Hand-over note: inspection robot for switchgear rooms

I visited a grid operator that sends staff round unmanned indoor switchgear rooms to read meters and lamps and to check temperatures. They want a wheeled robot to patrol instead. We would sell 200 a year.

**The job**
- Read and measure from 0.5 to 5 m, in any direction from the floor to straight overhead, also in the dark.
- Aim half a turn away within 8 s.
- Drive at 0.9 m/s or more.
- Patrol for six hours on a charge, at a mean of 110 W.
- Send pictures by Wi-Fi, with 4G in reserve.

**The rooms**
- Aisles are 850 mm wide, and it must turn round in them.
- Cable racks hang 1.1 m above the floor.
- Expect 12-degree ramps, 10 mm sills and rubber mats.
- It must stop for people, and before a floor hatch left open on the level.
- Rooms are at 0 to 40 °C and dusty; pipes drip. Three months can pass between visits.

**Charging station (already bought)**
- Its nose is 36 mm wide and 60 mm high, stands out 80 mm and floats sideways.
- It carries two sprung contacts, one above the other, 39 mm apart, their middle 250 mm above the floor.
- It gives 29.2 V and 10 A, for 25.6 V batteries.
- The robot may arrive 40 mm off to either side and 5 mm off in height.

**Handling and safety**
- At most 60 kg; two people lift it.
- A dead robot must be pushed clear by one person.
- Emergency stop to ISO 13850.

**Money and works**
Works cost should stay under €12,000, cameras included. We are a small-batch machine builder: €40,000 for all tooling, and two fitters at one bench.

---

**1. What the aisle, racks and ramps ask**

I size the drive for the full 60 kg, 589 N.
- A 12-degree ramp asks 589 × sin 12° = 122 N. At the wheels' 85 mm radius that is 5.2 N m a side, plus about 0.5 for rolling.
- A 10 mm sill asks 294 N on an axle × 40 mm = 11.8 N m, or 5.9 a side.
- The body is 500 × 680 mm with 115 mm corners. Its farthest point is 370 mm from the middle, so it turns within 740 mm.

A lifting mast would add height and mass. The head stays at a fixed height and tilts instead.

**2. Two motors for four wheels**

Two driven wheels with castors would be cheapest, but a 50 mm castor meets a 10 mm sill at 53 degrees; a 170 mm wheel meets it at 28. Four steered wheels need eight motors. The cost aim settles it: skid steering, one motor a side, and a toothed belt to the second wheel.

Wheelbase is 380 mm and track 446. A turn on the spot needs friction × 589 N × 190/446 × 0.085 m a side:
- hard floor, friction 0.6: 13 N m
- rubber mat, friction 0.85: 18 N m

The gearmotor gives 14 N m rated, 28 peak, at 120 rpm, which is 1.07 m/s. Mats therefore use peak torque for the seconds of a turn.

Each motor is 200 mm long and the chassis is 344 mm wide inside. The two can't share a line, so one drives the rear axle and the other the front. An Oldham coupling takes up to 1 mm of offset. The driving pulley alone has flanges, so the endless belt slides on.

**3. Stopping before an open hatch**

Spring-applied brakes give 10 N m a side, more than the ramp's 5.2. With the centre of mass estimated at 316 mm, the robot would tip down the ramp at 14.7.

Floor sensors 75 mm up look down at 15 degrees and see the floor 359 mm ahead of the leading wheels' contact. Single beams would look 56 mm inboard of the tyres and miss a narrow hole under a wheel, so each sensor has 8 × 8 zones over 45 degrees. On the floor 290 mm away it sees 290 × tan 22.5° = 120 mm to either side, which reaches 10 mm past the tyre. The brakes' 235 N slow 60 kg at 3.9 m/s². From 1.07 m/s that takes 146 mm, plus 179 mm for 0.067 s between two pictures and 0.1 s of reaction.

A knob on each end plate releases a brake so that a dead robot rolls. A contact on the release keeps the driver disabled until the brake is back.

**4. Six hours in the belly**

110 W × 6 h = 660 Wh. A 25.6 V, 30 Ah lithium iron phosphate pack holds 768. It lies low between the motors and leaves downward through a hatch. A side door would cut through the plates that carry axles and belts. The price is that the robot must be raised on its four pads to change it.

**5. A lidar under a bridge**

Low at the front, a lidar would see only half the room; on the head it would turn with the cameras. It stands on the top plate between two legs that carry the head. The legs are 106 mm apart and hide about 58 degrees on each side. Ultrasonic rangers cover the front, and low obstacles at both ends.

**6. Aiming and staying aimed**

A zoom camera with two lamps and a thermal camera sit in separate pods on one cross shaft, one on each side of the drive. A single box in a fork would need outer arms and bearings.

Pan and tilt each have a drive of the same design, which halves the different pieces: a NEMA 17 stepper, a 2:1 belt, and a steel worm on a 60-tooth bronze wheel. At 0.17 N m and 40% efficiency it gives 0.17 × 2 × 60 × 0.4 = 8 N m. Starting the head, about 0.2 kg m², to 30 degrees a second in a quarter of a second asks 0.4 N m. The lead angle is atan(1/16) = 3.6 degrees, so the worm holds without a brake. An absolute encoder reads each wheel.

Pan runs in two 35 × 55 bearings and turns endlessly through a slip ring. Tilt runs in two 25 × 42 bearings and has stops 3 degrees past ±90. A wiper keeps the zoom camera's glass clear between visits.

**7. Drips from above, air from below**

A gasketed deck, strips under the seams and foam round the legs shed water. The body breathes under its skirt. Sealing it fully would trap the electronics' heat.

**8. Meeting the charging station**

A funnel 154 mm wide closes to 41 mm at two copper contacts. The nose may arrive 59 mm off to either side. Ideal diodes keep the contacts dead to the touch.

**9. Leads past the turning joints**

The harness climbs inside the right bridge leg, out of the laser's way, then passes the slip ring. Pod leads arch from a clamp into the hollow tilt shaft. Small plugs on both sides of the slip ring let the head come off. P-clips hold leads away from belts and couplings.

**What each family is made from, and how**
- Body shells: 3 mm ABS, thermoformed and routed. Injection tools this large would use up the tooling money. Front and service covers share one tool.
- Dock funnel: moulded ABS, small enough for a modest tool; walls drafted, corners round.
- Chassis plates, tray and top plate: laser-cut 6061, tapped in jigs. The 7.94 mm side plates take M4 threads in their edges.
- Sheet brackets: laser-cut and bent steel or aluminium. Worm brackets: milled 6061.
- Axles: turned C45. Rims and axle housings: turned 6061.
- Head base and tilt housing: sand-cast A356, since both are deep boxes. Neck, side caps and bridge legs: milled 6061.
- Spindle and tilt shaft: turned stainless. Worms: 42CrMo4, hardened threads.
- Pod tubes: sawn 6063 extrusion with screw ports; 400 a year carry one die.
- Bought: gearmotors, drivers, battery, computer, router, safety relay, lidar, cameras, slip ring, bearings, belts, worm wheels, tyres.

**Building it at one bench**
1. Screw the motors to the floor plate from below.
2. Build each side plate with axles, pulleys and belt; slide it onto its coupling.
3. Add end plates, then the tray with its electronics and posts.
4. Fit dock funnel, rails, and top plate with lidar.
5. Lower the silver shell, side and front covers and deck. Screw the two handles through the deck into the top plate.
6. Bolt on bridge and head base; build the head aside, plug it and screw it down.
7. Close the service cover, fit the wheels, and raise the battery in on its hatch.

For service, two screws free the rear cover and open the way to fuses and computer and, at arm's length, to the drivers.

**Check against the brief**
The model doesn't yet have the sensors asked for below before release: those for the floor beside the wheels, and those for people at the flanks.
- Aisle: met, 740 of 850 mm.
- Height: met, 956 of 1,100 mm with the pods tilted to their highest.
- Mass: estimated at 50 kg, possibly nearer 57; to be weighed. Two people lift it by a strap handle at each end of the deck, 204 mm above the centre of mass, so it hangs steady. Handles on the side plates, under the skirt, would sit 182 mm below it, and the robot could topple out of their hands. The straps lie 14 mm high, below the middle of the laser's window.
- Ramp and sill torque: met, under 14 N m a side. Lowest point 34 mm above the floor. Grip to be tested.
- Mats: met on peak torque only, 18 of 28 N m; motor heating to be tested.
- Speed: met, 1.07 m/s against 0.9.
- Six hours at 110 W: met by a new, warm battery, 7.0 h; the mean draw is to be tested. Below 86% of its capacity, through age or cold, it falls short, so its capacity at 0 °C and its replacement age, or a larger pack, have to be worked out.
- Charging station: met, 59 mm sideways where 40 is asked, and 8 mm in height where 5 is.
- Directions: met in travel, endless pan and ±90 degrees. The body and the rear antennas hide some downward views, so the robot must then turn or move. Half a turn: met, 6 s plus about 0.25 for starting and stopping, within the 8 s.
- Reading from 0.5 to 5 m, darkness, radio, 0 to 40 °C: to be tested.
- Open hatch: not shown yet. On paper it takes 325 of 359 mm, but the 34 mm left are only 0.03 s of travel, and the 0.1 s of reaction is assumed. It has to be measured; if it is longer, the speed must come down: 0.9 m/s takes 254 mm. This holds for straight driving, the floor ahead of the tyres included; the sensors' sight of dark mats is to be tested. Not met when it turns on the spot, where a hatch beside the robot can be missed. Before release, sensors must see the floor beside the wheels, far enough out to stop in time; their number and aim, and the turning speed, have to be worked out.
- Stopping for people: not met in the legs' blind sectors, where no sensor looks while a turn swings the corners 120 mm out past the flanks; elsewhere to be tested. Before release, each flank needs sensors across its 58 degrees, proved with clothed dummies. Their kind, number and places have to be worked out, since close to the shell a single one sees too little of the flank.
- Emergency stop: a two-channel relay removes drive torque and drops the brakes, with manual reset; to be assessed to ISO 13850. The yellow background that it asks for behind the button isn't in the model yet.
- Pushing by hand: both brakes release; force to be tested.
- Drips: to be tested. The body has no IP rating, and fine dust can enter from below; whether the boards need coating against it has to be settled.
- Three months unattended: to be tested; the thermal window has no wiper. Dirt on it would falsify temperatures, so it needs a way to be cleaned, or a warm reference target that shows the error.
- Works cost, tooling and labour: not costed; parts, tools and bench hours have to be added up against €12,000 a robot and €40,000 for tooling. Two drive motors, one design for both head drives and formed covers serve them.

design.py (build123d, millimetres) builds the pieces and their assembly, and ends with product, the parts list, where each made piece names the folder of its shop programs. Its other words: bodies: what moves as one, the first standing still; joins: how the copies of a body hold; joints: a tree, each at 0 in the pose drawn; couples: gears, screws, belts and cables; rolls: how it runs on the floor; cables: drawn only; order: each copy with the way it comes from, and how far; show: about six seconds of the product at work; along: threaded on before the wire is fixed; yearly: how many are made in a year; spec: the ratings, loads, sizes and flows of such a product; drives: what moves each axis; tools: tool points with their payload. Part 1 of 5:

FILE: design.py
"""Wheeled substation inspection robot: a belted skid-steer chassis under formed shells, a lidar under a bridge
and a worm-driven pan-tilt head with a thermal pod and a zoom camera pod. The front looks toward -y."""

import math
from functools import cache

from build123d import *


# ---------------------------------------------------------------- stock and threads
FOIL, THIN, SHEET, PLATE, THICK_PLATE, SIDE_T = 1.52, 1.9, 3.04, 4.76, 6.35, 7.94  # mill gauges
BEND_R = 2  # inside radius in thin sheet
N_THREAD = 15.88  # 5/8-24 UNEF of a type N coaxial connector
PITCH = {3: 0.5, 4: 0.7, 5: 0.8, 6: 1, 8: 1.25, N_THREAD: 1.06, 22: 1.5, 30: 1.5}
CLEAR = {3: 3.4, 4: 4.5, 5: 5.5, 6: 6.6, 8: 9}
CLINCH = {4: (5.4, 7.9, 2), 5: (6.4, 8.7, 2), 6: (8.7, 11.1, 4.1)}  # self-clinching nuts: shank, body, height
PANEL_HOLE = 22.3  # IEC 60947-5-1 cut-out for 22 mm fittings
LEAD_IN, EDGE_BREAK = 0.5, 0.3  # chamfers where pieces enter each other, and on cut edges that a hand meets
WIDE_WASHER = {4: (4.3, 12, 1), 5: (5.3, 15, 1.2)}  # ISO 7093, under every screw head that bears on plastic
SEAL_T, SEAL_GAP, CORD, CORD_DEPTH, CORD_GROOVE = 0.5, 0.4, 1.5, 1.15, 2  # flat gaskets, free and squeezed; O-rings and their grooves
DOWEL_L, DOWEL_HOLE, DOWEL_DEPTH = 10, 4.1, 5.5  # locating dowels, half pressed in, and the holes that drop over them
SLIP, GRIP, KEY_GRIP = 0.04, 0.008, 0.02  # off a shaft for a sliding fit; at a bearing's seats (k5, M7); off a key's seat (P9)

# ---------------------------------------------------------------- shells
SKIRT_X, SKIRT_CORNER = 250, 115
SKIRT_Y, BOW = 340, 1100  # half length, and radius of the bowed ends
RIM_Z, WAIST_Z, CREASE_Z, ROOF_Z = 150, 350, 393, 515.6
SILVER_WALL, GREY_WALL, DECK_T, DECK_LIFT = 3, 3, SHEET, 6
# The silver shell from its rim up: inset from the rim, height, blend radius.
SILVER_ROWS = [(0, 154, 7), (9, 163, 14), (10, 199, 7), (16, 207, 16), (19, WAIST_Z, 6)]
SILVER_FLANGE = 55  # inset of the top flange's edge
BAND_INSETS = (17, 21)  # the grey band at the waist and at the crease
GREY_ROWS = [(460, 204, 272, 86), (ROOF_Z, 181, 215, 75)]  # height, half width, half length, corner
ROOF_BLEND = 14
SEAM_X, SEAM_GAP = 113, 1
SEAM_SEAL_W, SEAM_SEAL_T = 24, 2  # a strip lies under each seam
HATCH_X, HATCH_Y, HATCH_CORNER = 156, 184, 40  # the opening under the deck
DECK_X, DECK_Y, DECK_CORNER = 170, 204, 64
ARCH_GAP = 6  # tyre to wheel arch, too narrow for a finger
DOCK_Z, DOCK_W, DOCK_H, DOCK_CORNER = 250, 154, 80, 6
DOCK_Y, DOCK_BACK, DOCK_REACH, DOCK_WALL, DOCK_BOSSES = -275, 13, 40, 3, (38, 20)  # the contacts' face, and the funnel about it
DOCK_FILLET, DOCK_RIB_FILLET, DOCK_DRAFT, DOCK_ROOF_DRAFT = DOCK_WALL / 2, 1, 2, 3.5  # inside corners; draft of the pocket's sides, and of roof and sill
CONTACT_W, CONTACT_H, CONTACT_T, CONTACT_PITCH = 40, 33, 10, 39
CONTACT_THREAD = 5.5  # blind, so the face stays whole
CONTACT_SLEEVE = 7  # carries the charging current and the screw's load through the plastic
BROW_X, BROW_Y, BROW_Z, BROW_R, BROW_YAW, BROW_LEAN, RANGER_HOLE = 157, -285, 441, 23, 20, 4, 22.5
MOUND_X, MOUND_Y, MOUND_Z, MOUND_R, MOUND_SLOPE = 175, 196, 530, 14, 12
ANTENNA_D, ANTENNA_SOCKET_H, SOCKET_FLANGE, SOCKET_HOLE = 17, 14, 21, 16.5
ANTENNA_L = 250
BADGE_Z, BADGE_W, BADGE_H, BADGE_T = 458, 53, 62, 3
STOP_AT, DOME_AT, STUB_AT, LIDAR_AT, LIDAR_D = (-121, 142), (136, 40), (-137, -160), (0, -10), 60
CLEAT_W, CLEAT_LEG, CLEAT_HOLE, GLUE_LINE = 24, 30, 21, 0.1
SIDE_CLEAT_Y, END_CLEAT_ANGLE = 150, 4
PEG_D, PEG_L, PEG_HOLE, GROMMET_LIP = 5, 12, 10, 2  # the covers stand on pegs in grommets, and the deck holds them down
SERVICE_SCREW_RISE, SHELL_SLEEVE = 18, 8
BAND_LEAN = math.degrees(math.atan2(BAND_INSETS[1] - BAND_INSETS[0], CREASE_Z - WAIST_Z))
CLEAT_INSET = BAND_INSETS[0] + (GREY_WALL + GLUE_LINE) / math.cos(math.radians(BAND_LEAN))

# ---------------------------------------------------------------- chassis
CHASSIS_X, CHASSIS_Y, FLOOR_Z, CHASSIS_Z = 180, 250, 46, 210
TRAY_Z, BAY_Z = CHASSIS_Z + PLATE, FLOOR_Z - PLATE
SEAM_SCREW_X = CHASSIS_X - SIDE_T / 2
FLOOR_SCREW_Y, TRAY_SCREW_Y, END_SCREW_Z = (-235, -110, 0, 110, 235), (-225, -60, 60, 225), (65, 100, 135)
VENT_Z, VENT_D, VENT_PITCH = 175, 56, 50  # 60 mm fan frame
MAIN_SWITCH_AT, CHARGE_SOCKET_AT, RESET_AT = (-95, 128), (95, 128), (52, 128)  # on the rear plate, under the skirt's rim
# On both end plates: a ranger for low obstacles, and two sensors that look down at the floor before the wheels.
LOW_RANGER_AT, FLOOR_SENSORS_AT, FLOOR_SENSOR_EARS, FLOOR_SENSOR_DIP, FLOOR_SENSOR_HOLE = (0, 121), [(140, 75), (-140, 75)], 16, 15, 9
# P-clips hold the floor sensors' leads to the end plates, and the right motor's to the left side plate, clear of belts, pulleys and couplings.
SENSOR_LEAD, MOTOR_LEAD, CLIP_Z, CLIP_LIFT, MOTOR_CLIP_Y = 3, 7, 165, 2, (-60, 120)
JACK_AT, JACK_PAD = (150, 215), (30, 4)
POST, POST_X, POST_Y = 20, 145, 95
TOP_Z, TOP_X, TOP_Y = 511, 170, 115
FINGER_X, FINGER_Y, FINGER_W, LIP_PAD, SIDE_PAD_Y = 85, 198, 25, (12, 2), 80  # the top plate reaches under the covers' lips and bears them on pads
BRIDGE_SEAL_AT, BRIDGE_SEAL, BRIDGE_SEAL_GRIP = (0, -5), (190, 88, 8), 0.3
DECK_Z = TOP_Z + DECK_LIFT + DECK_T
POST_L = TOP_Z - THICK_PLATE - TRAY_Z
RAIL_LEG, RAIL_T, RAIL_L, RAIL_Z = 25, 3, 440, WAIST_Z - SILVER_WALL
RAIL_SCREW_DROP, SHELL_SCREW_X, SHELL_SCREW_OUT = 15, 208, 14
DECK_SCREW_Y = 172
HANDLE_Y, HANDLE_RISE, HANDLE_W, HANDLE_T = 145, 10, 25, 4  # straps that lie low on the deck, out of the laser's way and well above the centre of mass
BATTERY, PAD_T, PAD_GAP = (250, 175, 150), 4, 2.7
BATTERY_Z = BAY_Z + FOIL + PAD_GAP
BAY_Y, BAY_H, STRAP_W, BAY_SCREW_Y = 118, 40, 50, 107
BAY_SCREW_X, STRAP_SCREW_X = 100, 14
# With the robot raised on its four pads the battery comes out downward; unscrewed, its hatch hangs on four studs until it is slid back.
FLOOR_OPENING, BATTERY_HATCH, HATCH_SCREW_X, HATCH_SCREW_Y = (260, 262), (300, 282), 140, (-100, 0, 100)
HATCH_STUD, HATCH_STUD_Y, HATCH_SLIDE = (5.5, 5, 8.5), 50, 10  # DIN 923 M4: shoulder, its length, head
# Units on the tray: middle, body, and the half pitches of their screws.
COMPUTER_AT, COMPUTER, COMPUTER_HOLES, MOUNT_H = (0, 0), (190, 130, 56), (104, 45), 10
DRIVER_AT, DRIVER, DRIVER_HOLES = [(95, -168), (-95, -168)], (104, 76, 30), (58, 22)
ROUTER_AT, ROUTER, ROUTER_HOLES = (100, 175), (96, 80, 28), (54, 26)
IMU_AT, IMU, IMU_HOLES = (0, -98), (36, 36, 16), (24, 10)
RELAY_AT, RELAY, RELAY_HOLES = (-146, 0), (100, 45, 60), (58, 14)
RELAY_PLUGS = {"left driver": -36, "right driver": -18, "reset": 0, "board": 18, "stop": 36}
POWER_AT, POWER_BOARD, POWER_HOLES, BOARD_T, BOARD_LIFT = (-62, 176), (170, 110), (80, 50), 1.6, 8
DOCK_SCREWS = [(-24, -238), (24, -238)]
GROMMETS_AT, GROMMET_HOLE = [(-95, -98), (95, -98), (-76, 106), (40, 100)], 26
POWER_PLUGS = {"right drive": (-66, -34), "battery": (-44, -34), "left drive": (-22, -34), "dock": (-2, -34), "socket": (18, -34),
               "safety": (-60, 46), "computer": (-36, 46), "head": (-16, 46), "control": (18, 46), "right ranger": (39, 46), "left ranger": (56, 46),
               "front ranger": (-34, 26), "front floor": (-18, 26), "rear ranger": (-2, 26), "rear floor": (14, 26),
               "router": (36, -32.5), "lidar": (48, -32.5), "fan": (60, -32.5), "dome": (72, -32.5)}

# ---------------------------------------------------------------- wheels and their drive
WHEEL_D, TYRE_W, TRACK, TREAD_BLOCKS = 170, 54, 446, 30
WHEELBASE = 380
AXLE_Z = WHEEL_D / 2
# Along an axle, from the side plate's outer face
WHEEL_MID = TRACK / 2 - CHASSIS_X
AXLE_D, STUB_D, AXLE_BEARING = 20, 14, (20, 42, 12)
INNER_BEARING, OUTER_BEARING, HUB_END, AXLE_END, STUB_END = -8, 22, 62, -47, -68
HOUSING_D, HOUSING_FLANGE, HOUSING_FLANGE_T, HOUSING_PCD = 52, 74, 6, 63
RIM_D, RIM_W, RIM_WALL, RIM_WEB, HUB_D, RIM_HOLE, RIM_PCD = 124, 50, 4, (46, 53), 38, 22, 78
HUB_NOSE = 25  # rims and pulleys bear on the inner rings with a short nose, which the keyway cuts right through
PULLEY_TEETH, PULLEY_D, PULLEY_END, BELT_W, BELT_T, BELT_MID = 40, 62.52, -42, 25, 1.7, -27  # HTD 5M
WHEEL_KEY_AT, PULLEY_KEY_AT, STUB_KEY_AT, STUB_KEY_L = 48, -25, -57, 18
IDLER_D, IDLER_RISE, IDLER_SLOT = 30, 17, 24
GEARHEAD_X, GEARHEAD, GEARHEAD_PILOT, GEARHEAD_PCD = 76, 60, 40, 52
COUPLING_D, COUPLING_L, COUPLING_SCREWS, MOTOR_FOOT, MOTOR_BRACKET_W = 45, 46, (-9, -37), 44, 104
MOTOR_FOOT_SCREWS = [(x, y) for x in (18, 34) for y in (-30, 30)]  # from below: with them and the end plate off, the motor comes out endwise and frees the belt
BRAKE_AT, BRAKE_D, RELEASE_D, RELEASE_HOLE, RELEASE_OUT, KNOB_GRIP = -173, 56, 8, 11, 12, 0.03  # the brake's hand release stands out through the end plate

# ---------------------------------------------------------------- bridge and head
LEG_X, LEG_W, LEG_FLARE_H = 68, 30, 14
LEG_DEPTH, LEG_FLARE, LEG_BOLT_Y, LEG_BORE, LEG_DOWEL = 60, 100, 19, 16, (-9.5, 10)
BASE_Z, BASE_W, NECK_Z, BASE_CORNER = 593, 172, 656, 8
BASE_L, BASE_WALL, BASE_FLOOR, BASE_BOSS_H, SPOT_FACE, DRAFT = 140, 5, 7, 12, 1.6, 1
BASE_H = NECK_Z - SEAL_GAP - BASE_Z
NECK_W, NECK_H, NECK_FLANGE_W, NECK_FLANGE_T, NECK_CORNER, NECK_BEVEL, NECK_SCREW_X = 116, 58, 170, 12, 5, 3, 72
NECK_L, NECK_FLANGE_L, NECK_SCREW_Y, NECK_DOWELS = 110, 138, 56, [(80, 53), (-80, 53)]
NECK_POCKETS = [((41.5, -4), 17, 48), ((-12, -43), 70, 18), ((-41.5, 34), 17, 32)]  # middle and sides
COLLAR_D, COLLAR_H = 62, 7
HOUSING_Z, HOUSING_TOP, TILT_Z, HEAD_W, CAP_T, CAP_BEVEL = 722, 900, 821, 150, 12, 11
TOP_BEVEL, BOTTOM_BEVEL = 13, 18
HEAD_L, HEAD_WALL, HEAD_FLOOR, HEAD_FLANGE, CAP_SPIGOT = 130, 5, 8, 12, 3
CAP_X = HEAD_W / 2 - CAP_T
HOUSING_X = CAP_X - SEAL_GAP
CAP_SCREWS = [(-48, 61), (48, 61), (-47, -77), (47, -77)]
OPENING = (58, -89, 72, 28, 30)  # in the housing's ends: half width, bottom, top, lower and upper corner cuts
PAN_BEARING, TILT_BEARING, WORM_BEARING = (35, 55, 10), (25, 42, 9), (8, 19, 6)
PAN_SEAL, TILT_SEAL = (40, 50, 5), (25, 37, 5)
PAN_BEARINGS_AT, SEAL_CAP_D, SEAL_CAP_T, SEAL_CAP_PCD = (-13, -48), 78, 4, 67
SPINDLE_PILOT, SPINDLE_PCD, SLIP_RING_D, SLIP_RING_PCD, SHAFT_BORE = 40, 51, 22, 30, 14
TILT_SHAFT_D, WINDOW_D, WINDOW_X, END_FLOAT = 27, 13, -12, 0.3
SEAL_CAP_SEAT = SEAL_CAP_T + 0.5  # the gap lets the cap bear on the outer rings first
LOOP_FRONT, LOOP_TOP, LOOP_BACK, CLAMP_RISE = -40, 36, 50, 10  # the pods' leads arch over the tilt shaft to a clamp
CLAMP_BORE, CLAMP_T, CLAMP_TAB, CLAMP_POST_L = 10, 1.2, 12, 65
SPINDLE_TOP = NECK_Z - HOUSING_Z - 4
AXIS_BOARD, AXIS_HOLES, AXIS_BOARD_X, TILT_BOARD_Y = (80, 50), (36, 21), 33, -50
AXIS_PLUGS = {"in": (22, -19), "out": (24, 14), "stepper": (-21, 18), "angle": (-2, 19), "lamps": (3, -20), "wiper": (-6, -20), "light": (-16, -20)}
# The tilt board rides on the drive cap, its sockets toward the housing's other end, so all is plugged before the idle cap goes on
CARRIER_POSTS, CARRIER_POST_L = [(50, -30), (-40, -42)], 80
JOINER, BASE_JOINERS, HOUSING_JOINERS = (22, 9, 6), [(31, -56), (31, -46)], [(-30, 0), (-41, 0)]  # the camera leads part on both sides of the slip ring

# The worm drive of both head axes; z runs from the face that carries it, the worm lies along x
MODULE, WHEEL_TEETH, WORM_D, WORM_L, BACKLASH, PRESSURE = 1, 60, 16, 24, 0.02, 20
WHEEL_PITCH_R = MODULE * WHEEL_TEETH / 2
WORM_Y, WORM_Z, WORM_SHOULDER, WORM_END = WHEEL_PITCH_R + WORM_D / 2, 16, 21, 50
WORM_SHIM = 0.5  # chosen at assembly, so that the retainer preloads the worm's bearings
WHEEL_BORE, WHEEL_HUB, WHEEL_FACE, WHEEL_FROM, WHEEL_KEY_MID = 30, 40, 10, 3, 11
WHEEL_TO = WORM_Z + WHEEL_FACE / 2
THREAD_END = 30
CHEEK_W, CHEEK_H, CHEEK_GAP, CHEEK_FRONT, CHEEK_BACK, CHEEK_RELIEF, BRACKET_BASE = 26, 29, 19, 27, -29, 2, 6
BRACKET_SCREWS, RETAINER_PITCH = [(x, 56) for x in (-20, 0, 20)], 19
STEPPER, STEPPER_Y, STEPPER_Z, STEPPER_PITCH, STEPPER_PILOT = 42.3, -56.4, 26, 31, 22  # NEMA 17
STEPPER_SCREWS, STAY_SCREWS = [(38, -62), (38, -42)], [(-47, -6), (-47, 6)]
# Pulleys: teeth, tips, bore, hub, cheeks; only the small one has flanges, so the belt slides on over the large one.
SMALL_PULLEY, LARGE_PULLEY, GT2_MID, GT2_SCREW_AT = (20, 12.22, 5, 13, 15.6), (40, 24.96, 8, 18, 22), 38, 8
PIN_D, PIN_R, STOP_PIN_DEPTH, FLAG_ANGLE, TILT_RANGE, OVERRUN = 4, 25, 10.5, 270, 90, 3
STOP_ANGLE = TILT_RANGE + OVERRUN + 2 * math.degrees(math.asin(PIN_D / 2 / PIN_R))
READER_R, READER_ANGLE, READER_H, CODE_RING, READER_GAP = 37, 213, 25, (46, 56, 1.2), 0.3  # an absolute encoder reads the wheel itself
STAY_Z, STAY_HOLE, LEAD_TUBE = 34, 14, (10, 1, 80)

# ---------------------------------------------------------------- pods
POD_X, POD_W, POD_H, POD_CORNER, FACE_RIM = 141, 122, 144, 14, 1
POD_L, POD_WALL, FACE_T, GASKET_T, GASKET_GAP, POD_SCREW = 172, 3.5, 8, 1, 0.85, (51, 62)
HUB_PILOT, HUB_FLANGE, HUB_PCD, SHAFT_END, HUB_SCREW_X = 34, 54, 44, 97, 90
HUB_SCREW_ANGLES, DIMPLE_D, HUB_RINGS_AT = (150, 210), 5, (-4.5, -2.55)  # two cone points, reached from the pod's back; O-rings in bore and pilot
RING_LEAD_IN, RING_LEAD_ANGLE = 1.6, 14  # inside the pod's wall, where the hub's O-ring enters; the ring is greased
RING_MOUTH = HUB_PILOT + 2 * RING_LEAD_IN * math.tan(math.radians(RING_LEAD_ANGLE))
HOOD_OUT, HOOD_LIFT, HOOD_DROP, HOOD_R = 67, 5, 32, 16
HOOD_L, HOOD_SCREWS = 220, [(x, y) for x in (-40, 30) for y in (-60, 60)]
LENS_AT, THERMAL_D, BEZEL_D, GLASS_D = (0, -14), 44, 68, 60
LAMPS_AT, LAMP_D, EYE_AT = [(-22.5, 46), (22.5, 46)], 22, (0, 47)
WIPER_AT, WIPER_L, WIPER_W, WIPER_HUB, WIPER_NECK_END, WIPER_LEAN = (38.5, -40.5), 97, 10, 14, 18, 1.5
WIPER_LIFT, WIPER_T, WIPER_STEP, WIPER_RAMP, WIPER_SET, WIPER_SKIRT = 8, 0.46, 2, 20, 5, 7  # a leaf spring that steps up into a channel
BLADE, BLADE_AT, BLADE_PIN, WIPER_PRESS = (8, 66, 4), (47, 5.7), (2, 12), 0.2  # the blade rocks about its middle; its lip is drawn into the glass
GLASS_T, GLASS_BED = 5, (0.3, 0.2)  # silicone round and under the glass
GERMANIUM_D, GERMANIUM_T, GERMANIUM_R, GERMANIUM_RISE, GERMANIUM_INDEX = 50, 3, 68, 3.5, 4
RETAINER_PCD, WIPER_EARS, WIPER_EAR_ANGLE = 64, 14, 56
LENS_HEIGHT, TRAY_FACE_SCREWS, CAMERA_SCREWS = 32, [(-14, -57), (14, -57)], (50, 80)

# Screws by their place: standard, thread, length. Those that pass a pod's wall are set in thread sealant.
SCREWS = {
    "Floor screw": ("ISO7380", 4, 12), "End plate screw": ("ISO7380", 4, 12), "Tray screw": ("ISO7380", 4, 12), "Hatch screw": ("ISO7380", 4, 10),
    "Housing screw": ("ISO4762", 5, 14), "Wheel screw, thread lock": ("ISO7380", 8, 16), "Gearhead screw": ("ISO7380", 5, 12),
    "Motor foot screw, thread lock": ("ISO7380", 5, 12), "Bay screw": ("ISO7380", 4, 6), "Strap screw": ("ISO7380", 4, 8),
    "Fan screw": ("ISO4762", 4, 30), "Speaker screw": ("ISO7380", 4, 8), "Unit screw": ("ISO7380", 4, 8),
    "Computer screw": ("ISO7380", 4, 8), "Power board screw": ("ISO7380", 3, 14), "Post foot screw": ("ISO7380", 6, 16),
    "Post top screw": ("ISO7380", 6, 20), "Rail screw": ("ISO7380", 5, 12), "Shell screw": ("ISO7380", 5, 12),
    "Cover screw": ("ISO7380", 4, 10), "Funnel screw": ("ISO7380", 3, 8), "Contact screw": ("ISO7380", 4, 8),
    "Deck screw": ("ISO10642", 3, 16), "Lidar screw": ("ISO7380", 3, 10), "Bridge bolt": ("ISO4762", 6, 100),
    "Neck screw": ("ISO4762", 6, 25), "Seal cap screw": ("ISO10642", 3, 10), "Spindle screw, thread lock": ("ISO4762", 4, 10),
    "Slip ring screw": ("ISO7380", 3, 6), "Stay screw": ("ISO7380", 3, 6), "Worm bracket screw": ("ISO4762", 4, 12),
    "Worm retainer screw": ("ISO7380", 3, 6), "Stepper screw": ("ISO7380", 3, 6), "Stepper bracket screw": ("ISO7380", 3, 6),
    "Reader screw": ("ISO7380", 3, 30), "Pan board screw": ("ISO7380", 3, 6), "Tilt board screw": ("ISO7380", 3, 14),
    "Cap screw": ("ISO4762", 4, 16), "Hub screw": ("ISO10642", 4, 12), "Face screw": ("ISO10642", 4, 20),
    "Rear cap screw": ("ISO7380", 4, 16), "Hood screw": ("ISO7380", 3, 10), "Camera tray screw": ("ISO7380", 3, 6),
    "Camera screw": ("ISO7380", 3, 6), "Window screw": ("ISO7380", 3, 6), "Wiper drive screw, thread lock": ("ISO7380", 3, 6),
    "Motor pulley screw, thread lock": ("ISO4026", 3, 4), "Worm pulley screw, thread lock": ("ISO4026", 3, 5), "Hub set screw, thread lock": ("ISO4027", 6, 16),
    "Drive pulley screw, thread lock": ("ISO4026", 5, 12), "Coupling screw, thread lock": ("ISO4026", 5, 12), "Dock screw": ("ISO7380", 4, 8),
    "Clamp screw": ("ISO7380", 4, 8), "Carrier screw": ("ISO7380", 4, 10), "Handle screw": ("ISO7380", 5, 20), "Floor sensor screw": ("ISO7380", 3, 8),
    "Clip screw": ("ISO7380", 4, 8),
}
HEADS = {"ISO4762": {4: (7, 4), 5: (8.5, 5), 6: (10, 6)},
         "ISO7380": {3: (5.7, 1.65), 4: (7.6, 2.2), 5: (9.5, 2.75), 6: (10.5, 3.3), 8: (14, 4.4)}}
SOCKETS = {"ISO4762": {4: 3, 5: 4, 6: 5}, "ISO7380": {3: 2, 4: 2.5, 5: 3, 6: 4, 8: 5}, "ISO10642": {3: 2, 4: 2.5}, "ISO4026": {3: 1.5, 5: 2.5}, "ISO4027": {6: 3}}
CONE_TIP = 1.5  # the flat on the point of an ISO 4027 M6 screw


# ================================================================ patterns and places
UP, DOWN = (Align.CENTER, Align.CENTER, Align.MIN), (Align.CENTER, Align.CENTER, Align.MAX)
FLIP = Rot(180, 0, 0)


def corners(x, y, middle=(0, 0)):
    return [(middle[0] + i * x, middle[1] + j * y) for i in (1, -1) for j in (1, -1)]


def polar(r, angle, middle=(0, 0)):
    return middle[0] + r * math.cos(math.radians(angle)), middle[1] + r * math.sin(math.radians(angle))


def circle_of(pcd, count=4, start=45, middle=(0, 0)):
    return [polar(pcd / 2, start + k * 360 / count, middle) for k in range(count)]


def on_top(points, z):
    return [Pos(x, y, z) for x, y in points]


def from_below(points, z):
    return [Pos(x, y, z) * FLIP for x, y in points]


def radial(r, z):
    """A place on the +y side of a shaft, facing outward."""
    return Pos(0, r, z) * Rot(-90, 0, 0)


def frame(origin, x_dir, z_dir):
    return Plane(origin=origin, x_dir=x_dir, z_dir=z_dir).location


ALONG_X = frame((0, 0, 0), (0, 1, 0), (1, 0, 0))
SIDES = [Rot(0, 0, 0), Rot(0, 0, 180)]  # right and left, rear and front: one is the other turned round
SIDE_PLATE = Pos(CHASSIS_X, 0, 0) * ALONG_X
END_PLATE = frame((0, CHASSIS_Y, 0), (-1, 0, 0), (0, 1, 0))
AXLES = [side * SIDE_PLATE * Pos(y, AXLE_Z, 0) for side in SIDES for y in (WHEELBASE / 2, -WHEELBASE / 2)]
IDLERS = [side * SIDE_PLATE * Pos(0, AXLE_Z + IDLER_RISE, 0) for side in SIDES]
MOTORS = [side * Pos(GEARHEAD_X, WHEELBASE / 2, AXLE_Z) for side in SIDES]
RELEASE = ALONG_X * Pos(0, 0, BRAKE_AT) * Rot(0, 90, 0)  # on a motor; z runs out toward the end plate
RELEASE_END = CHASSIS_Y + PLATE + RELEASE_OUT - WHEELBASE / 2
END_PLATES = [side * END_PLATE for side in SIDES]
RAILS = [side * Pos(0, POST_Y + POST / 2, RAIL_Z) for side in SIDES]
BROWS = [Pos(k * BROW_X, BROW_Y, BROW_Z) * Rot(0, 0, k * BROW_YAW) * Rot(90 - BROW_LEAN, 0, 0) for k in (1, -1)]
RANGERS = [at * Pos(0, 0, GASKET_GAP) for at in BROWS]  # each on a sealing washer
MOUNDS = [Pos(k * MOUND_X, MOUND_Y, MOUND_Z) for k in (1, -1)]
FEET = [side * Pos(SKIRT_X - CLEAT_INSET, y, WAIST_Z) for side in SIDES for y in (SIDE_CLEAT_Y, -SIDE_CLEAT_Y)]
FEET += [side * Pos(0, BOW - SKIRT_Y, WAIST_Z) * Rot(0, 0, a - 90) * Pos(BOW - CLEAT_INSET - 0.1, 0, 0)
         for side in SIDES for a in (END_CLEAT_ANGLE, -END_CLEAT_ANGLE)]
BAND = Rot(0, -BAND_LEAN, 0)  # z runs up a cleat's leg
CLEATS = [at * Pos(-GROMMET_LIP * math.tan(math.radians(BAND_LEAN)), 0, GROMMET_LIP) for at in FEET[:6]]
COVER_BRACKETS = [at * Pos(GLUE_LINE, 0, 0) for at in FEET[6:]]
BRACKET_FACE = BAND * Pos(0, 0, SERVICE_SCREW_RISE) * Rot(0, 90, 0)
SERVICE_SCREWS = [at * BRACKET_FACE * Pos(0, 0, GREY_WALL + 0.1) for at in COVER_BRACKETS]
DOCK = Pos(0, DOCK_Y, DOCK_Z) * Rot(90, 0, 0)
CONTACTS = [DOCK * Pos(0, k * CONTACT_PITCH / 2, 0) for k in (1, -1)]
PAN = frame((0, 0, NECK_Z), (0, 1, 0), (0, 0, -1))
CAPS = [side * frame((CAP_X - CAP_SPIGOT, 0, TILT_Z), (0, -1, 0), (-1, 0, 0)) for side in SIDES]
TILT = CAPS[0]
DRIVES = [PAN, TILT]
CLAMP_POST = (CLAMP_TAB - LOOP_BACK, CLAMP_RISE)  # on the drive cap
WORM = Pos(0, WORM_Y, WORM_Z) * ALONG_X
STEPPER_FACE = Pos(CHEEK_FRONT, STEPPER_Y, STEPPER_Z) * ALONG_X
READER = Rot(0, 0, READER_ANGLE) * Pos(READER_R, 0, 0)
PAN_BOARD = Pos(AXIS_BOARD_X, 0, BASE_Z + BASE_BOSS_H) * Rot(0, 0, 90)
CARRIER = TILT * Pos(0, 0, CARRIER_POST_L)
TILT_BOARD = CARRIER * Pos(0, TILT_BOARD_Y, SHEET + BOARD_LIFT)
JOINERS = on_top(BASE_JOINERS, BASE_Z + BASE_FLOOR) + [at * Rot(0, 0, 90) for at in on_top(HOUSING_JOINERS, HOUSING_Z + HEAD_FLOOR)]
SAFETY_RELAY = Pos(*RELAY_AT, TRAY_Z) * Rot(0, 0, 90)
PODS = [side * Pos(POD_X, 0, TILT_Z) for side in SIDES]
HUBS = [frame((k * (POD_X - POD_W / 2 + POD_WALL), 0, TILT_Z), (0, -1, 0), (k, 0, 0)) for k in (1, -1)]
HUB_SCREW_Z = HUB_SCREW_X - (POD_X - POD_W / 2 + POD_WALL)
HUB_SCREWS = [Rot(0, 0, angle) * Rot(0, 90, 0) for angle in HUB_SCREW_ANGLES]  # z runs out along a set screw
FACES = [Pos(k * POD_X, -POD_L / 2 - GASKET_GAP - FACE_T, TILT_Z) * Rot(90, 0, 0) for k in (1, -1)]
BACKS = [Pos(k * POD_X, POD_L / 2 + GASKET_GAP, TILT_Z) * Rot(-90, 0, 0) for k in (1, -1)]
CAMERA_FACE, THERMAL_FACE = FACES
WIPER = CAMERA_FACE * Pos(*WIPER_AT, 0)
WIPER_ARM = WIPER * Rot(0, 0, WIPER_LEAN)
WIPER_BLADE = WIPER_ARM * Pos(0, *BLADE_AT)

POSTS = corners(POST_X, POST_Y)
FLOOR_SCREWS = [(k * SEAM_SCREW_X, y) for k in (1, -1) for y in FLOOR_SCREW_Y]
TRAY_SCREWS = [(k * SEAM_SCREW_X, y) for k in (1, -1) for y in TRAY_SCREW_Y]
END_SCREWS = [(k * SEAM_SCREW_X, z) for k in (1, -1) for z in END_SCREW_Z]
VENT_SCREWS = corners(VENT_PITCH / 2, VENT_PITCH / 2, (0, VENT_Z))
BAY_SCREWS, STRAP_SCREWS = corners(BAY_SCREW_X, BAY_SCREW_Y), corners(STRAP_SCREW_X, BAY_SCREW_Y)
HATCH_SCREWS = [(k * HATCH_SCREW_X, y) for k in (1, -1) for y in HATCH_SCREW_Y]
HATCH_STUDS = corners(HATCH_SCREW_X, HATCH_STUD_Y)
FLOOR_SENSOR_SCREWS = [(x + k * FLOOR_SENSOR_EARS, z) for x, z in FLOOR_SENSORS_AT for k in (1, -1)]
SENSOR_CLIP_SCREWS = [(x - math.copysign(CLAMP_TAB, x), CLIP_Z) for x, _ in FLOOR_SENSORS_AT]
MOTOR_CLIP_SCREWS = [(-y, CLIP_Z + CLAMP_TAB) for y in MOTOR_CLIP_Y]
HANDLE_SCREWS = corners(FINGER_X, HANDLE_Y)
UNIT_SCREWS = [p for at in DRIVER_AT for p in corners(*DRIVER_HOLES, at)] + corners(*ROUTER_HOLES, ROUTER_AT) + corners(*IMU_HOLES, IMU_AT)
UNIT_SCREWS += corners(*RELAY_HOLES[::-1], RELAY_AT)
POWER_SCREWS = corners(*POWER_HOLES, POWER_AT) + [(POWER_AT[0], POWER_AT[1] + k * POWER_HOLES[1]) for k in (1, -1)]
SHELL_SCREWS = corners(SHELL_SCREW_X, POST_Y + POST / 2 + SHELL_SCREW_OUT)
DECK_SCREWS, LEG_BOLTS = corners(FINGER_X, DECK_SCREW_Y), corners(LEG_X, LEG_BOLT_Y)
LIP_PADS = corners(FINGER_X, (HATCH_Y + FINGER_Y) / 2) + corners((HATCH_X + TOP_X) / 2, SIDE_PAD_Y)
LEG_DOWELS = [(k * (LEG_X + LEG_DOWEL[0]), k * LEG_DOWEL[1]) for k in (1, -1)]
LIDAR_SCREWS = circle_of(40, 3, 90)
NECK_SCREWS = corners(NECK_SCREW_X, NECK_SCREW_Y)
WINDOW_SCREWS = circle_of(RETAINER_PCD, middle=LENS_AT)
WIPER_SCREWS = circle_of(2 * WIPER_EARS, 2, WIPER_EAR_ANGLE)


# ================================================================ features that many pieces share
def bore(d, depth):
    Cylinder(d / 2, depth, align=DOWN, mode=Mode.SUBTRACT)


def tapped(d, depth):
    """A blind thread, drilled two pitches deeper."""
    bore(d, depth)
    bore(d - PITCH[d], depth + 2 * PITCH[d])


def dowel_seat():
    """Reamed for a press fit, and drilled a little deeper."""
    bore(PIN_D - 0.02, DOWEL_DEPTH)
    bore(PIN_D - 0.2, DOWEL_DEPTH + 2)


def countersunk(d, depth):
    """A clearance hole for the head of an ISO 10642 screw."""
    bore(CLEAR[d], depth)
    Cone(d / 2, 1.12 * d, 0.62 * d, align=DOWN, mode=Mode.SUBTRACT)


def half_section(*outline):
    """A section to revolve about Z, from corners (diameter, z); a third number chamfers that corner."""
    points, drawn = [Vector(c[0] / 2, c[1]) for c in outline], []
    for k, (corner, p) in enumerate(zip(outline, points)):
        neighbours = points[k - 1], points[(k + 1) % len(points)]
        drawn += [p + (q - p).normalized() * corner[2] for q in neighbours] if len(corner) > 2 else [p]
    with BuildSketch(Plane.XZ) as section:
        Polygon(*drawn, align=None)
    return section.sketch


def bent_section(plane, line, t, r=BEND_R):
    """The section of a bent sheet: t thick to the left of the line, with inside radius r."""
    near = [Vector(p) for p in line]
    ways = [(b - a).normalized() for a, b in zip(near, near[1:])]
    left = [Vector(-w.Y, w.X) for w in ways]
    far = [p + (m + n) * (t / (1 + m.dot(n))) for p, m, n in zip(near, left[:1] + left, left + left[-1:])]
    with BuildSketch(plane) as section:
        Polygon(*near, *far[::-1], align=None)
        for p, q, a, b in zip(near[1:], far[1:], ways, ways[1:]):
            inner, outer = (q, p) if a.cross(b).Z > 0 else (p, q)
            fillet(section.vertices().sort_by_distance(inner)[0], r)
            fillet(section.vertices().sort_by_distance(outer)[0], r + t)
    return section.sketch


def octagon(plane, half, low, high, low_cut, high_cut, radius=0):
    """A rectangle with its corners cut off at 45 degrees."""
    right = [(half - low_cut, low), (half, low + low_cut), (half, high - high_cut), (half - high_cut, high)]
    with BuildSketch(plane) as outline:
        Polygon(*right, *[(-x, y) for x, y in right[::-1]], align=None)
        if radius:
            fillet(outline.vertices(), radius)
    return outline.sketch


def key_seat(d, z, width, length):
    """A DIN 6885 seat on the +x side of a shaft."""
    with BuildSketch(Plane.YZ.offset(d / 2 - 0.6 * width)) as seat:
        with Locations((0, z)):
            SlotOverall(length, width - KEY_GRIP, rotation=90)
    extrude(seat.sketch, amount=width, mode=Mode.SUBTRACT)


def keyway_top(d, width):
    return d / 2 + 0.4 * width + 0.3


def keyway(d, width):
    """A DIN 6885 keyway through a hub, on its +x side."""
    Box(keyway_top(d, width), width, 200, align=(Align.MIN, Align.CENTER, Align.CENTER), mode=Mode.SUBTRACT)


def grooves(teeth, tip_d, pitch, width):
    """The tooth spaces of a timing pulley."""
    with PolarLocations(tip_d / 2 - 0.1 * pitch, teeth):
        Cylinder(0.3 * pitch, width, mode=Mode.SUBTRACT)


# ================================================================ shells
def plan(z, half_x, half_y, corner, bow=BOW):
    """The body's outline at height z: straight sides, bowed ends, round corners."""
    bow_y = half_y - bow
    side_y = bow_y + math.sqrt((bow - corner) ** 2 - (half_x - corner) ** 2)
    end_x, end_y = (half_x - corner) * bow / (bow - corner), bow_y + (side_y - bow_y) * bow / (bow - corner)
    with BuildSketch(Plane.XY.offset(z)) as outline:
        with BuildLine():
            for k in (1, -1):
                Line((k * half_x, -k * side_y), (k * half_x, k * side_y))
                RadiusArc((k * half_x, k * side_y), (k * end_x, k * end_y), -corner)
                RadiusArc((k * end_x, k * end_y), (-k * end_x, k * end_y), -bow)
                RadiusArc((-k * end_x, k * end_y), (-k * half_x, k * side_y), -corner)
        make_face()
    return outline.sketch


def inset_plan(z, inset):
    return plan(z, SKIRT_X - inset, SKIRT_Y - inset, SKIRT_CORNER - inset, BOW - inset)


@cache
def silver_body(wall=0, below=0, ease=0):
    """What the silver shell encloses, wall under its skin, carried on below its rim; ease widens its blends."""
    core = SKIRT_X - SILVER_FLANGE - 10
    with BuildSketch(Plane.XZ) as flank:
        rows = [(SKIRT_X - inset, z) for inset, z, _ in SILVER_ROWS]
        Polygon((0, RIM_Z - 30), (SKIRT_X + 1, RIM_Z - 30), *rows, (0, WAIST_Z), align=None)
        for corner, (_, _, blend) in zip(rows, SILVER_ROWS):
            fillet(flank.vertices().sort_by_distance(corner)[0], blend + ease)
        if wall:
            offset(amount=-wall)
        with Locations((core, RIM_Z - below)):
            Rectangle(SKIRT_X, WAIST_Z, align=Align.MIN, mode=Mode.INTERSECT)
    with BuildPart() as body:
        sweep(flank.sketch, path=inset_plan(RIM_Z, 0).wire())
        extrude(inset_plan(RIM_Z - below, SKIRT_X - core - 5), amount=WAIST_Z - wall - RIM_Z + below)
    return body.part


def make_silver_shell():
    with BuildPart() as shell:
        add(silver_body())
        add(silver_body(SILVER_WALL, 5), mode=Mode.SUBTRACT)
        extrude(inset_plan(WAIST_Z - 10, SILVER_FLANGE), amount=20, mode=Mode.SUBTRACT)
        with BuildSketch(Plane.XZ):
            with Locations((0, DOCK_Z)):
                RectangleRounded(DOCK_W, DOCK_H, DOCK_CORNER)
        extrude(amount=SKIRT_Y, mode=Mode.SUBTRACT)
        with BuildSketch(Plane.YZ):  # wheel arches
            with Locations((WHEELBASE / 2, AXLE_Z), (-WHEELBASE / 2, AXLE_Z)):
                Circle(WHEEL_D / 2 + ARCH_GAP)
        extrude(amount=SKIRT_X + 5, both=True, mode=Mode.SUBTRACT)
        with Locations(*on_top(SHELL_SCREWS, WAIST_Z)):
            bore(SHELL_SLEEVE + 1, 10)
        with Locations(*[at * Pos(-CLEAT_HOLE, 0, -GROMMET_LIP) for at in CLEATS]):
            bore(PEG_HOLE, 10)
        with Locations(*[at * Pos(-CLEAT_HOLE, 0, 0) for at in COVER_BRACKETS]):
            bore(CLEAR[4], 10)
    return shell.part


@cache
def grey_body(wall=0, below=0):
    """What the grey covers enclose: a band up to the crease, then a crowned slope that rounds into the roof."""
    lean = math.tan(math.radians(BAND_LEAN))
    band = wall * math.hypot(1, lean)
    crease_z = CREASE_Z - 0.3 * wall
    crease = BAND_INSETS[1] + band - 0.3 * wall * lean
    (mid_z, mid_x, mid_y, mid_r), (top_z, top_x, top_y, top_r) = GREY_ROWS
    with BuildPart() as crown:
        loft([inset_plan(crease_z, crease),
              plan(mid_z, mid_x - 1.06 * wall, mid_y - 1.29 * wall, mid_r - 1.1 * wall),
              plan(top_z - wall, top_x - 0.63 * wall, top_y - 0.34 * wall, top_r - 0.5 * wall)])
        fillet(crown.edges().group_by(Axis.Z)[-1], ROOF_BLEND - wall)
    with BuildPart() as body:
        loft([inset_plan(WAIST_Z - below, BAND_INSETS[0] + band - below * lean), inset_plan(crease_z, crease)], ruled=True)
        add(crown.part)
    return body.part


def brow_section(plane, radius):
    """The arch over a ranger."""
    with BuildSketch(plane) as arch:
        with BuildLine():
            Polyline((radius, 0), (radius + 2, -45), (-radius - 2, -45), (-radius, 0))
            ThreePointArc((-radius, 0), (0, radius - 1), (radius, 0))
        make_face()
    return arch.sketch


@cache
def flank_body(wall=0, below=0):
    """The grey body with the right ranger's brow and the right antenna's mound."""
    with BuildPart() as brow:
        root = Plane(Pos(BROW_X - 2, BROW_Y + 90, BROW_Z + 22) * Rot(90, 0, 0))
        loft([brow_section(Plane(BROWS[0]).offset(2), BROW_R - wall), brow_section(root, BROW_R + 3 - wall)], ruled=True)
        split(bisect_by=Plane(BROWS[0]).offset(-wall), keep=Keep.BOTTOM)
        fillet([e for e in brow.faces().sort_by(Axis.Y)[0].edges() if e.center().Z > BROW_Z - 40], 4 - wall)
    with BuildPart() as body:
        add(grey_body(wall, below))
        add(brow.part)
        slope = math.radians(MOUND_SLOPE)
        top = MOUND_R + wall * (math.tan(slope) - 1 / math.cos(slope))
        with Locations(MOUNDS[0] * Pos(0, 0, -wall)):
            Cone(top + 115 * math.tan(slope), top, 115, align=DOWN)
        fillet(body.edges().group_by(Axis.Z)[-1], 4 - wall)
    return body.part


@cache
def make_right_cover():
    with BuildPart() as cover:
        add(flank_body())
        add(flank_body(GREY_WALL, 5), mode=Mode.SUBTRACT)
        split(bisect_by=Plane.YZ.offset(SEAM_X + SEAM_GAP / 2))
        with BuildSketch(Plane.XY.offset(ROOF_Z)):
            RectangleRounded(2 * HATCH_X, 2 * HATCH_Y, HATCH_CORNER)
        extrude(amount=2 * GREY_WALL, both=True, mode=Mode.SUBTRACT)
        with Locations(BROWS[0] * Pos(0, 0, 1)):
            bore(RANGER_HOLE, GREY_WALL + 2)
        with Locations(MOUNDS[0]):
            bore(SOCKET_HOLE, GREY_WALL + 1)
    return cover.part


def make_left_cover():
    with BuildPart() as cover:
        add(make_right_cover())
        mirror(about=Plane.YZ, mode=Mode.REPLACE)
    return cover.part


@cache
def make_end_cover():
    with BuildPart() as cover:
        add(grey_body())
        add(grey_body(GREY_WALL, 5), mode=Mode.SUBTRACT)
        with Locations((0, -HATCH_Y, 0)):
            Box(2 * SEAM_X - SEAM_GAP, SKIRT_Y, DECK_Z, align=(Align.CENTER, Align.MAX, Align.MIN), mode=Mode.INTERSECT)
    return cover.part


def make_service_cover():  # with two screws out it slides back from under the deck, and opens the way to fuses, computer and drivers
    with BuildPart() as cover:
        add(make_end_cover())
        with Locations(*[SIDES[1] * at * Pos(0, 0, 1) for at in SERVICE_SCREWS]):
            bore(CLEAR[5], GREY_WALL + 2)
    return cover.part


@cache
def make_right_seam_seal():  # stuck inside a side cover, half of it under the end cover
    with BuildPart() as seal:
        add(grey_body(GREY_WALL, 5))
        with Locations((SEAM_X, -HATCH_Y, WAIST_Z + 1)):
            Box(SEAM_SEAL_W, SKIRT_Y, DECK_Z, align=(Align.CENTER, Align.MAX, Align.MIN), mode=Mode.INTERSECT)
        add(grey_body(GREY_WALL + SEAM_SEAL_T, 5), mode=Mode.SUBTRACT)
    return seal.part


def make_left_seam_seal():
    with BuildPart() as seal:
        add(make_right_seam_seal())
        mirror(about=Plane.YZ, mode=Mode.REPLACE)
    return seal.part


@cache
def badge_place():
    point, normal = min(grey_body().find_intersection_points(Axis((0, 0, BADGE_Z), (0, -1, 0))), key=lambda hit: hit[0].Y)
    return frame(point, (1, 0, 0), normal)


def make_badge():
    """A shield with a raised border; its back follows the front cover."""
    half, top = BADGE_W / 2, BADGE_H / 2
    with BuildSketch() as shield:
        with BuildLine():
            ThreePointArc((0, -top), (half - 5, -top + 18), (half, top - 24))
            Line((half, top - 24), (half - 1, top - 5))
            ThreePointArc((half - 1, top - 5), (half / 2, top - 1.2), (0, top))
            mirror(about=Plane.YZ)
        make_face()
    with BuildPart() as badge:
        extrude(shield.sketch, amount=BADGE_T, both=True)
        with BuildSketch(Plane.XY.offset(BADGE_T)):
            add(shield.sketch)
            offset(amount=-4, kind=Kind.INTERSECTION)
        extrude(amount=-1.2, mode=Mode.SUBTRACT)
        add(Pos(0, 0, GLUE_LINE) * badge_place().inverse() * grey_body(), mode=Mode.SUBTRACT)
    return badge.part


def make_deck():
    with BuildPart() as deck:
        extrude(plan(0, DECK_X, DECK_Y, DECK_CORNER), amount=-DECK_T)
        with BuildSketch():
            with Locations((LEG_X, 0), (-LEG_X, 0)):
                RectangleRounded(LEG_W + 2, LEG_DEPTH + 2, 1)
            with Locations(LIDAR_AT):
                Circle(LIDAR_D / 2 + 1)
            with Locations(STOP_AT, DOME_AT):
                Circle(PANEL_HOLE / 2)
            with Locations(STUB_AT):
                Circle(4.1)
        extrude(amount=-DECK_T, mode=Mode.SUBTRACT)
        with Locations(*DECK_SCREWS):
            countersunk(3, DECK_T)
        with Locations(*HANDLE_SCREWS):
            bore(CLEAR[5], DECK_T)
    return deck.part


def make_deck_gasket():  # the roof sheds drips; the body breathes only downward, under its skirt
    with BuildPart() as gasket:
        extrude(plan(0, DECK_X - 1, DECK_Y - 1, DECK_CORNER - 1), amount=-2)
        extrude(plan(0, DECK_X - 11, DECK_Y - 11, DECK_CORNER - 11), amount=-2, mode=Mode.SUBTRACT)
    return gasket.part


def make_bridge_seal():  # closes the deck round the legs and the lidar
    with BuildPart() as seal:
        with BuildSketch():
            with Locations(BRIDGE_SEAL_AT):
                RectangleRounded(*BRIDGE_SEAL[:2], 10)
            with Locations((LEG_X, 0), (-LEG_X, 0)):
                Rectangle(LEG_W - 2 * BRIDGE_SEAL_GRIP, LEG_DEPTH - 2 * BRIDGE_SEAL_GRIP, mode=Mode.SUBTRACT)
            with Locations(LIDAR_AT):
                Circle(LIDAR_D / 2 - BRIDGE_SEAL_GRIP, mode=Mode.SUBTRACT)
        extrude(amount=BRIDGE_SEAL[2])
    return seal.part


def cover_angle(foot_hole):
    """A foot, and a leg that leans with the covers' band."""
    with BuildPart() as angle:
        extrude(bent_section(Plane.XZ, [(-CLEAT_LEG, 0), (0, 0), polar(CLEAT_LEG, 90 + BAND_LEAN)], FOIL), amount=CLEAT_W / 2, both=True)
        with Locations((-CLEAT_HOLE, 0, FOIL)):
            bore(foot_hole, FOIL)
    return angle.part


def make_cover_cleat():  # bonded inside a cover's band
    return cover_angle(PEG_D)


def make_cover_bracket():  # stands on the silver shell and takes a screw of the service cover
    with BuildPart() as bracket:
        add(cover_angle(CLINCH[4][0]))
        with Locations(BRACKET_FACE):
            bore(CLINCH[4][0], FOIL)
    return bracket.part


def funnel_room(wall=0):
    """What the funnel encloses: two cheeks that close in on the contacts' pocket, every wall drafted and every corner round."""
    half_w, half_h = CONTACT_W / 2 + 0.3, (CONTACT_PITCH + CONTACT_H) / 2 + 0.3 + DOCK_FILLET
    cheek = math.atan2(DOCK_W / 2 - half_w, DOCK_REACH)
    floor, knee, mouth = -CONTACT_T - wall, -wall * math.tan(cheek / 2), DOCK_REACH + 8
    knee_w = half_w + wall + (knee + CONTACT_T) * math.tan(math.radians(DOCK_DRAFT))
    right = [(half_w + wall, floor), (knee_w, knee), (knee_w + (mouth - knee) * math.tan(cheek), mouth)]
    with BuildPart() as room:
        with BuildSketch(Plane.XZ) as cheeks:
            Polygon(*right, *[(-x, z) for x, z in right[::-1]], align=None)
            fillet(cheeks.vertices().group_by(Axis.Y)[1], DOCK_FILLET + DOCK_WALL - wall)
        extrude(amount=DOCK_H, both=True)
        for side in SIDES:
            split(bisect_by=Plane(side * Pos(0, half_h + wall, -CONTACT_T) * Rot(90 - DOCK_ROOF_DRAFT, 0, 0)))
        corner_edges = [e for e in room.edges() if e.center().Z < mouth - 1 and (abs(e.center().Y) > 1 or e.center().Z < floor + 1)]
        fillet(corner_edges, DOCK_FILLET + wall)
    return room.part


def behind_shell():
    """The room inside the silver shell, as the dock funnel sees it."""
    return DOCK.inverse() * extrude(inset_plan(RIM_Z, 22), amount=WAIST_Z - RIM_Z)

def make_dock_funnel():
    bosses = from_below(corners(*DOCK_BOSSES), -DOCK_BACK)
    with BuildPart() as room:
        add(funnel_room())
        with BuildSketch(Plane.YZ):  # a rib parts the contacts
            half = (CONTACT_PITCH - CONTACT_H) / 2 - 1.4
            Polygon((-half, -CONTACT_T), (half, -CONTACT_T), (half - 0.3, -1), (0.3 - half, -1), align=None)
        extrude(amount=CONTACT_W / 2 + 2, both=True, mode=Mode.SUBTRACT)
        fillet([e for e in room.edges() if abs(e.center().Y) < half + 0.1 and abs(e.center().X) < 1 and e.center().Z < 1 - CONTACT_T], DOCK_RIB_FILLET)
    with BuildPart() as core_pin:  # an insert's seat, cored on down to the wall
        revolve(half_section((0, 0), (4, 0), (4, -5), (3.2, -22), (0, -22)), Axis.Z)
        fillet(core_pin.edges().group_by(Axis.Z)[0], DOCK_RIB_FILLET)
    with BuildPart() as funnel:
        add(funnel_room(DOCK_WALL))
        with Locations(*bosses):  # with heat-set inserts
            Cone(4.6, 4, DOCK_BACK + 18, align=DOWN)
        fillet([e for e in funnel.edges(Select.LAST) if e.center().Z > 0 and e.geom_type == GeomType.ELLIPSE], DOCK_RIB_FILLET)
        add(room.part, mode=Mode.SUBTRACT)
        add(behind_shell(), mode=Mode.INTERSECT)
        with Locations(*bosses):
            add(core_pin.part, mode=Mode.SUBTRACT)
        with Locations((0, CONTACT_PITCH / 2, -CONTACT_T), (0, -CONTACT_PITCH / 2, -CONTACT_T)):
            bore(CONTACT_SLEEVE + 0.3, DOCK_WALL)
    return funnel.part


def make_dock_bracket():
    face, mid = DOCK_Y + DOCK_BACK, DOCK_Z - TRAY_Z
    with BuildPart() as bracket:
        extrude(bent_section(Plane.YZ, [(face, mid + 30), (face, 0), (DOCK_SCREWS[0][1] + 10, 0)], SHEET, 3.2), amount=DOCK_BOSSES[0] + 10, both=True)
        with BuildSketch(Plane.XZ.offset(-face)):
            with Locations((0, mid + 14)):
                RectangleRounded(44, 80, 3)
            with Locations(*corners(*DOCK_BOSSES, (0, mid))):
                Circle(CLEAR[3] / 2)
        extrude(amount=-SHEET, mode=Mode.SUBTRACT)
        with Locations(*on_top(DOCK_SCREWS, SHEET)):
            bore(CLEAR[5], SHEET)
    return bracket.part


def make_charging_contact():
    with BuildPart() as contact:
        Box(CONTACT_W, CONTACT_H, CONTACT_T, align=DOWN)
        fillet(contact.edges().filter_by(Axis.Y), DOCK_FILLET)  # round-edged bar, which clears the pocket's corners
        with Locations(*from_below([(0, 0)], -CONTACT_T)):
            tapped(4, CONTACT_THREAD)
    return contact.part


# ================================================================ chassis
def make_floor_plate():
    with BuildPart() as plate:
        Box(2 * CHASSIS_X, 2 * CHASSIS_Y, PLATE, align=DOWN)
        with BuildSketch():
            RectangleRounded(*FLOOR_OPENING, 4)
        extrude(amount=-PLATE, mode=Mode.SUBTRACT)
        with Locations(*FLOOR_SCREWS):
            bore(CLEAR[4], PLATE)
        with Locations(*HATCH_SCREWS, *HATCH_STUDS):
            bore(4, PLATE)
        with Locations(*[(k * (GEARHEAD_X + x), k * (WHEELBASE / 2 + y)) for k in (1, -1) for x, y in MOTOR_FOOT_SCREWS]):
            bore(CLEAR[5], PLATE)
    return plate.part


def make_battery_hatch():
    with BuildPart() as hatch:
        with BuildSketch():
            RectangleRounded(*BATTERY_HATCH, 10)
            with Locations(*[(x, y - HATCH_SLIDE) for x, y in HATCH_STUDS]):  # keyholes
                Circle(HATCH_STUD[2] / 2 + 0.5, mode=Mode.SUBTRACT)
                with Locations((0, HATCH_SLIDE / 2)):
                    SlotCenterToCenter(HATCH_SLIDE, HATCH_STUD[0] + 0.5, rotation=90, mode=Mode.SUBTRACT)
        extrude(amount=-PLATE)
        with Locations(*HATCH_SCREWS):
            bore(CLEAR[4], PLATE)
        with Locations(*BAY_SCREWS, *STRAP_SCREWS):
            bore(4, PLATE)
    return hatch.part


def make_side_plate():
    with BuildPart() as plate:
        with BuildSketch():
            with Locations((0, (FLOOR_Z + CHASSIS_Z) / 2)):
                Rectangle(2 * CHASSIS_Y, CHASSIS_Z - FLOOR_Z)
            with Locations((WHEELBASE / 2, AXLE_Z), (-WHEELBASE / 2, AXLE_Z)):
                Circle(HOUSING_D / 2 + 0.1, mode=Mode.SUBTRACT)
            with Locations((0, AXLE_Z + IDLER_RISE)):
                SlotCenterToCenter(IDLER_SLOT, 8.5, rotation=90, mode=Mode.SUBTRACT)
        extrude(amount=-SIDE_T)
        with Locations(*MOTOR_CLIP_SCREWS):
            bore(4, SIDE_T)
        with Locations(*[p for k in (1, -1) for p in circle_of(HOUSING_PCD, middle=(k * WHEELBASE / 2, AXLE_Z))]):
            bore(5, SIDE_T)
        with Locations(*[Pos(y, FLOOR_Z, -SIDE_T / 2) * Rot(90, 0, 0) for y in FLOOR_SCREW_Y],
                       *[Pos(y, CHASSIS_Z, -SIDE_T / 2) * Rot(-90, 0, 0) for y in TRAY_SCREW_Y],
                       *[Pos(k * CHASSIS_Y, z, -SIDE_T / 2) * Rot(0, k * 90, 0) for k in (1, -1) for z in END_SCREW_Z]):
            tapped(4, 10)
    return plate.part


def make_front_plate():
    with BuildPart() as plate:
        with Locations((0, (FLOOR_Z - PLATE + CHASSIS_Z) / 2)):
            Box(2 * CHASSIS_X, CHASSIS_Z - FLOOR_Z + PLATE, PLATE, align=UP)
        with Locations(*on_top(END_SCREWS, PLATE)):
            bore(CLEAR[4], PLATE)
        with BuildSketch():  # slots keep fingers from the fan and the speaker
            for x in (-22, -11, 0, 11, 22):
                with Locations((x, VENT_Z)):
                    SlotOverall(2 * round(math.sqrt((VENT_D / 2) ** 2 - x ** 2)) - 2, 7, rotation=90)
        extrude(amount=PLATE, mode=Mode.SUBTRACT)
        for places, d in ((VENT_SCREWS + SENSOR_CLIP_SCREWS, 4), ([LOW_RANGER_AT], PANEL_HOLE), (FLOOR_SENSORS_AT, FLOOR_SENSOR_HOLE), (FLOOR_SENSOR_SCREWS, 3),
                          ([(-GEARHEAD_X - BRAKE_AT, AXLE_Z)], RELEASE_HOLE)):
            with Locations(*on_top(places, PLATE)):
                bore(d, PLATE)
    return plate.part


def make_rear_plate():
    with BuildPart() as plate:
        add(make_front_plate())
        with Locations(*on_top([MAIN_SWITCH_AT, CHARGE_SOCKET_AT, RESET_AT], PLATE)):
            bore(PANEL_HOLE, PLATE)
    return plate.part


def make_tray():
    with BuildPart() as tray:
        with BuildSketch():
            RectangleRounded(2 * CHASSIS_X + 4, 2 * (CHASSIS_Y + PLATE), 3)
            with Locations(*GROMMETS_AT):
                Circle(GROMMET_HOLE / 2, mode=Mode.SUBTRACT)
            with Locations(COMPUTER_AT), GridLocations(26, 0, 7, 1):  # the fan's air rises round the computer, and leaves downward inside the skirt
                SlotOverall(110, 14, rotation=90, mode=Mode.SUBTRACT)
        extrude(amount=-PLATE)
        for places, d in ((TRAY_SCREWS, CLEAR[4]), (POSTS, CLEAR[6]), (POWER_SCREWS, 3),
                          (UNIT_SCREWS + DOCK_SCREWS + corners(*COMPUTER_HOLES, COMPUTER_AT), 4)):
            with Locations(*places):
                bore(d, PLATE)
    return tray.part


def make_post():
    with BuildPart() as post:
        Box(POST, POST, POST_L, align=UP)
        with Locations(Pos(0, 0, POST_L), FLIP):
            tapped(6, 16)
        with Locations(Pos(0, POST / 2, RAIL_Z - RAIL_SCREW_DROP - TRAY_Z) * Rot(-90, 0, 0)):
            tapped(5, 11)
    return post.part


def make_shell_rail():
    with BuildPart() as rail:
        with BuildSketch(Plane.YZ):
            Rectangle(RAIL_LEG, RAIL_T, align=(Align.MIN, Align.MAX))
            Rectangle(RAIL_T, RAIL_LEG, align=(Align.MIN, Align.MAX))
        extrude(amount=RAIL_L / 2, both=True)
        with Locations(*[Pos(k * POST_X, RAIL_T, -RAIL_SCREW_DROP) * Rot(-90, 0, 0) for k in (1, -1)]):
            bore(CLEAR[5], RAIL_T)
        with Locations((SHELL_SCREW_X, SHELL_SCREW_OUT), (-SHELL_SCREW_X, SHELL_SCREW_OUT)):
            bore(CLINCH[5][0], RAIL_T)
    return rail.part


def make_top_plate():
    with BuildPart() as plate:
        with BuildSketch():
            RectangleRounded(2 * TOP_X, 2 * TOP_Y, 12)
            with Locations((FINGER_X, 0), (-FINGER_X, 0)):
                RectangleRounded(FINGER_W, 2 * FINGER_Y, 6)
            with Locations(DOME_AT):
                Circle(17, mode=Mode.SUBTRACT)
            with Locations(LIDAR_AT, (LEG_X, 0)):
                Circle(LEG_BORE / 2, mode=Mode.SUBTRACT)
            with Locations((0, 66), (0, -70)):
                SlotOverall(130, 40, mode=Mode.SUBTRACT)
        extrude(amount=-THICK_PLATE)
        for places, d in ((POSTS, CLEAR[6]), (LEG_BOLTS, CLINCH[6][0]), (LEG_DOWELS, DOWEL_HOLE), (DECK_SCREWS, 3), (HANDLE_SCREWS, 5),
                          ([(LIDAR_AT[0] + x, LIDAR_AT[1] + y) for x, y in LIDAR_SCREWS], CLEAR[3])):
            with Locations(*places):
                bore(d, THICK_PLATE)
    return plate.part


def make_battery_bay():
    half = BATTERY[0] / 2 + 1 + FOIL
    with BuildPart() as bay:
        extrude(bent_section(Plane.XZ, [(-half, BAY_H), (-half, 0), (half, 0), (half, BAY_H)], FOIL), amount=BAY_Y, both=True)
        with Locations(*on_top(BAY_SCREWS + STRAP_SCREWS, FOIL)):
            bore(CLEAR[4], FOIL)
    return bay.part
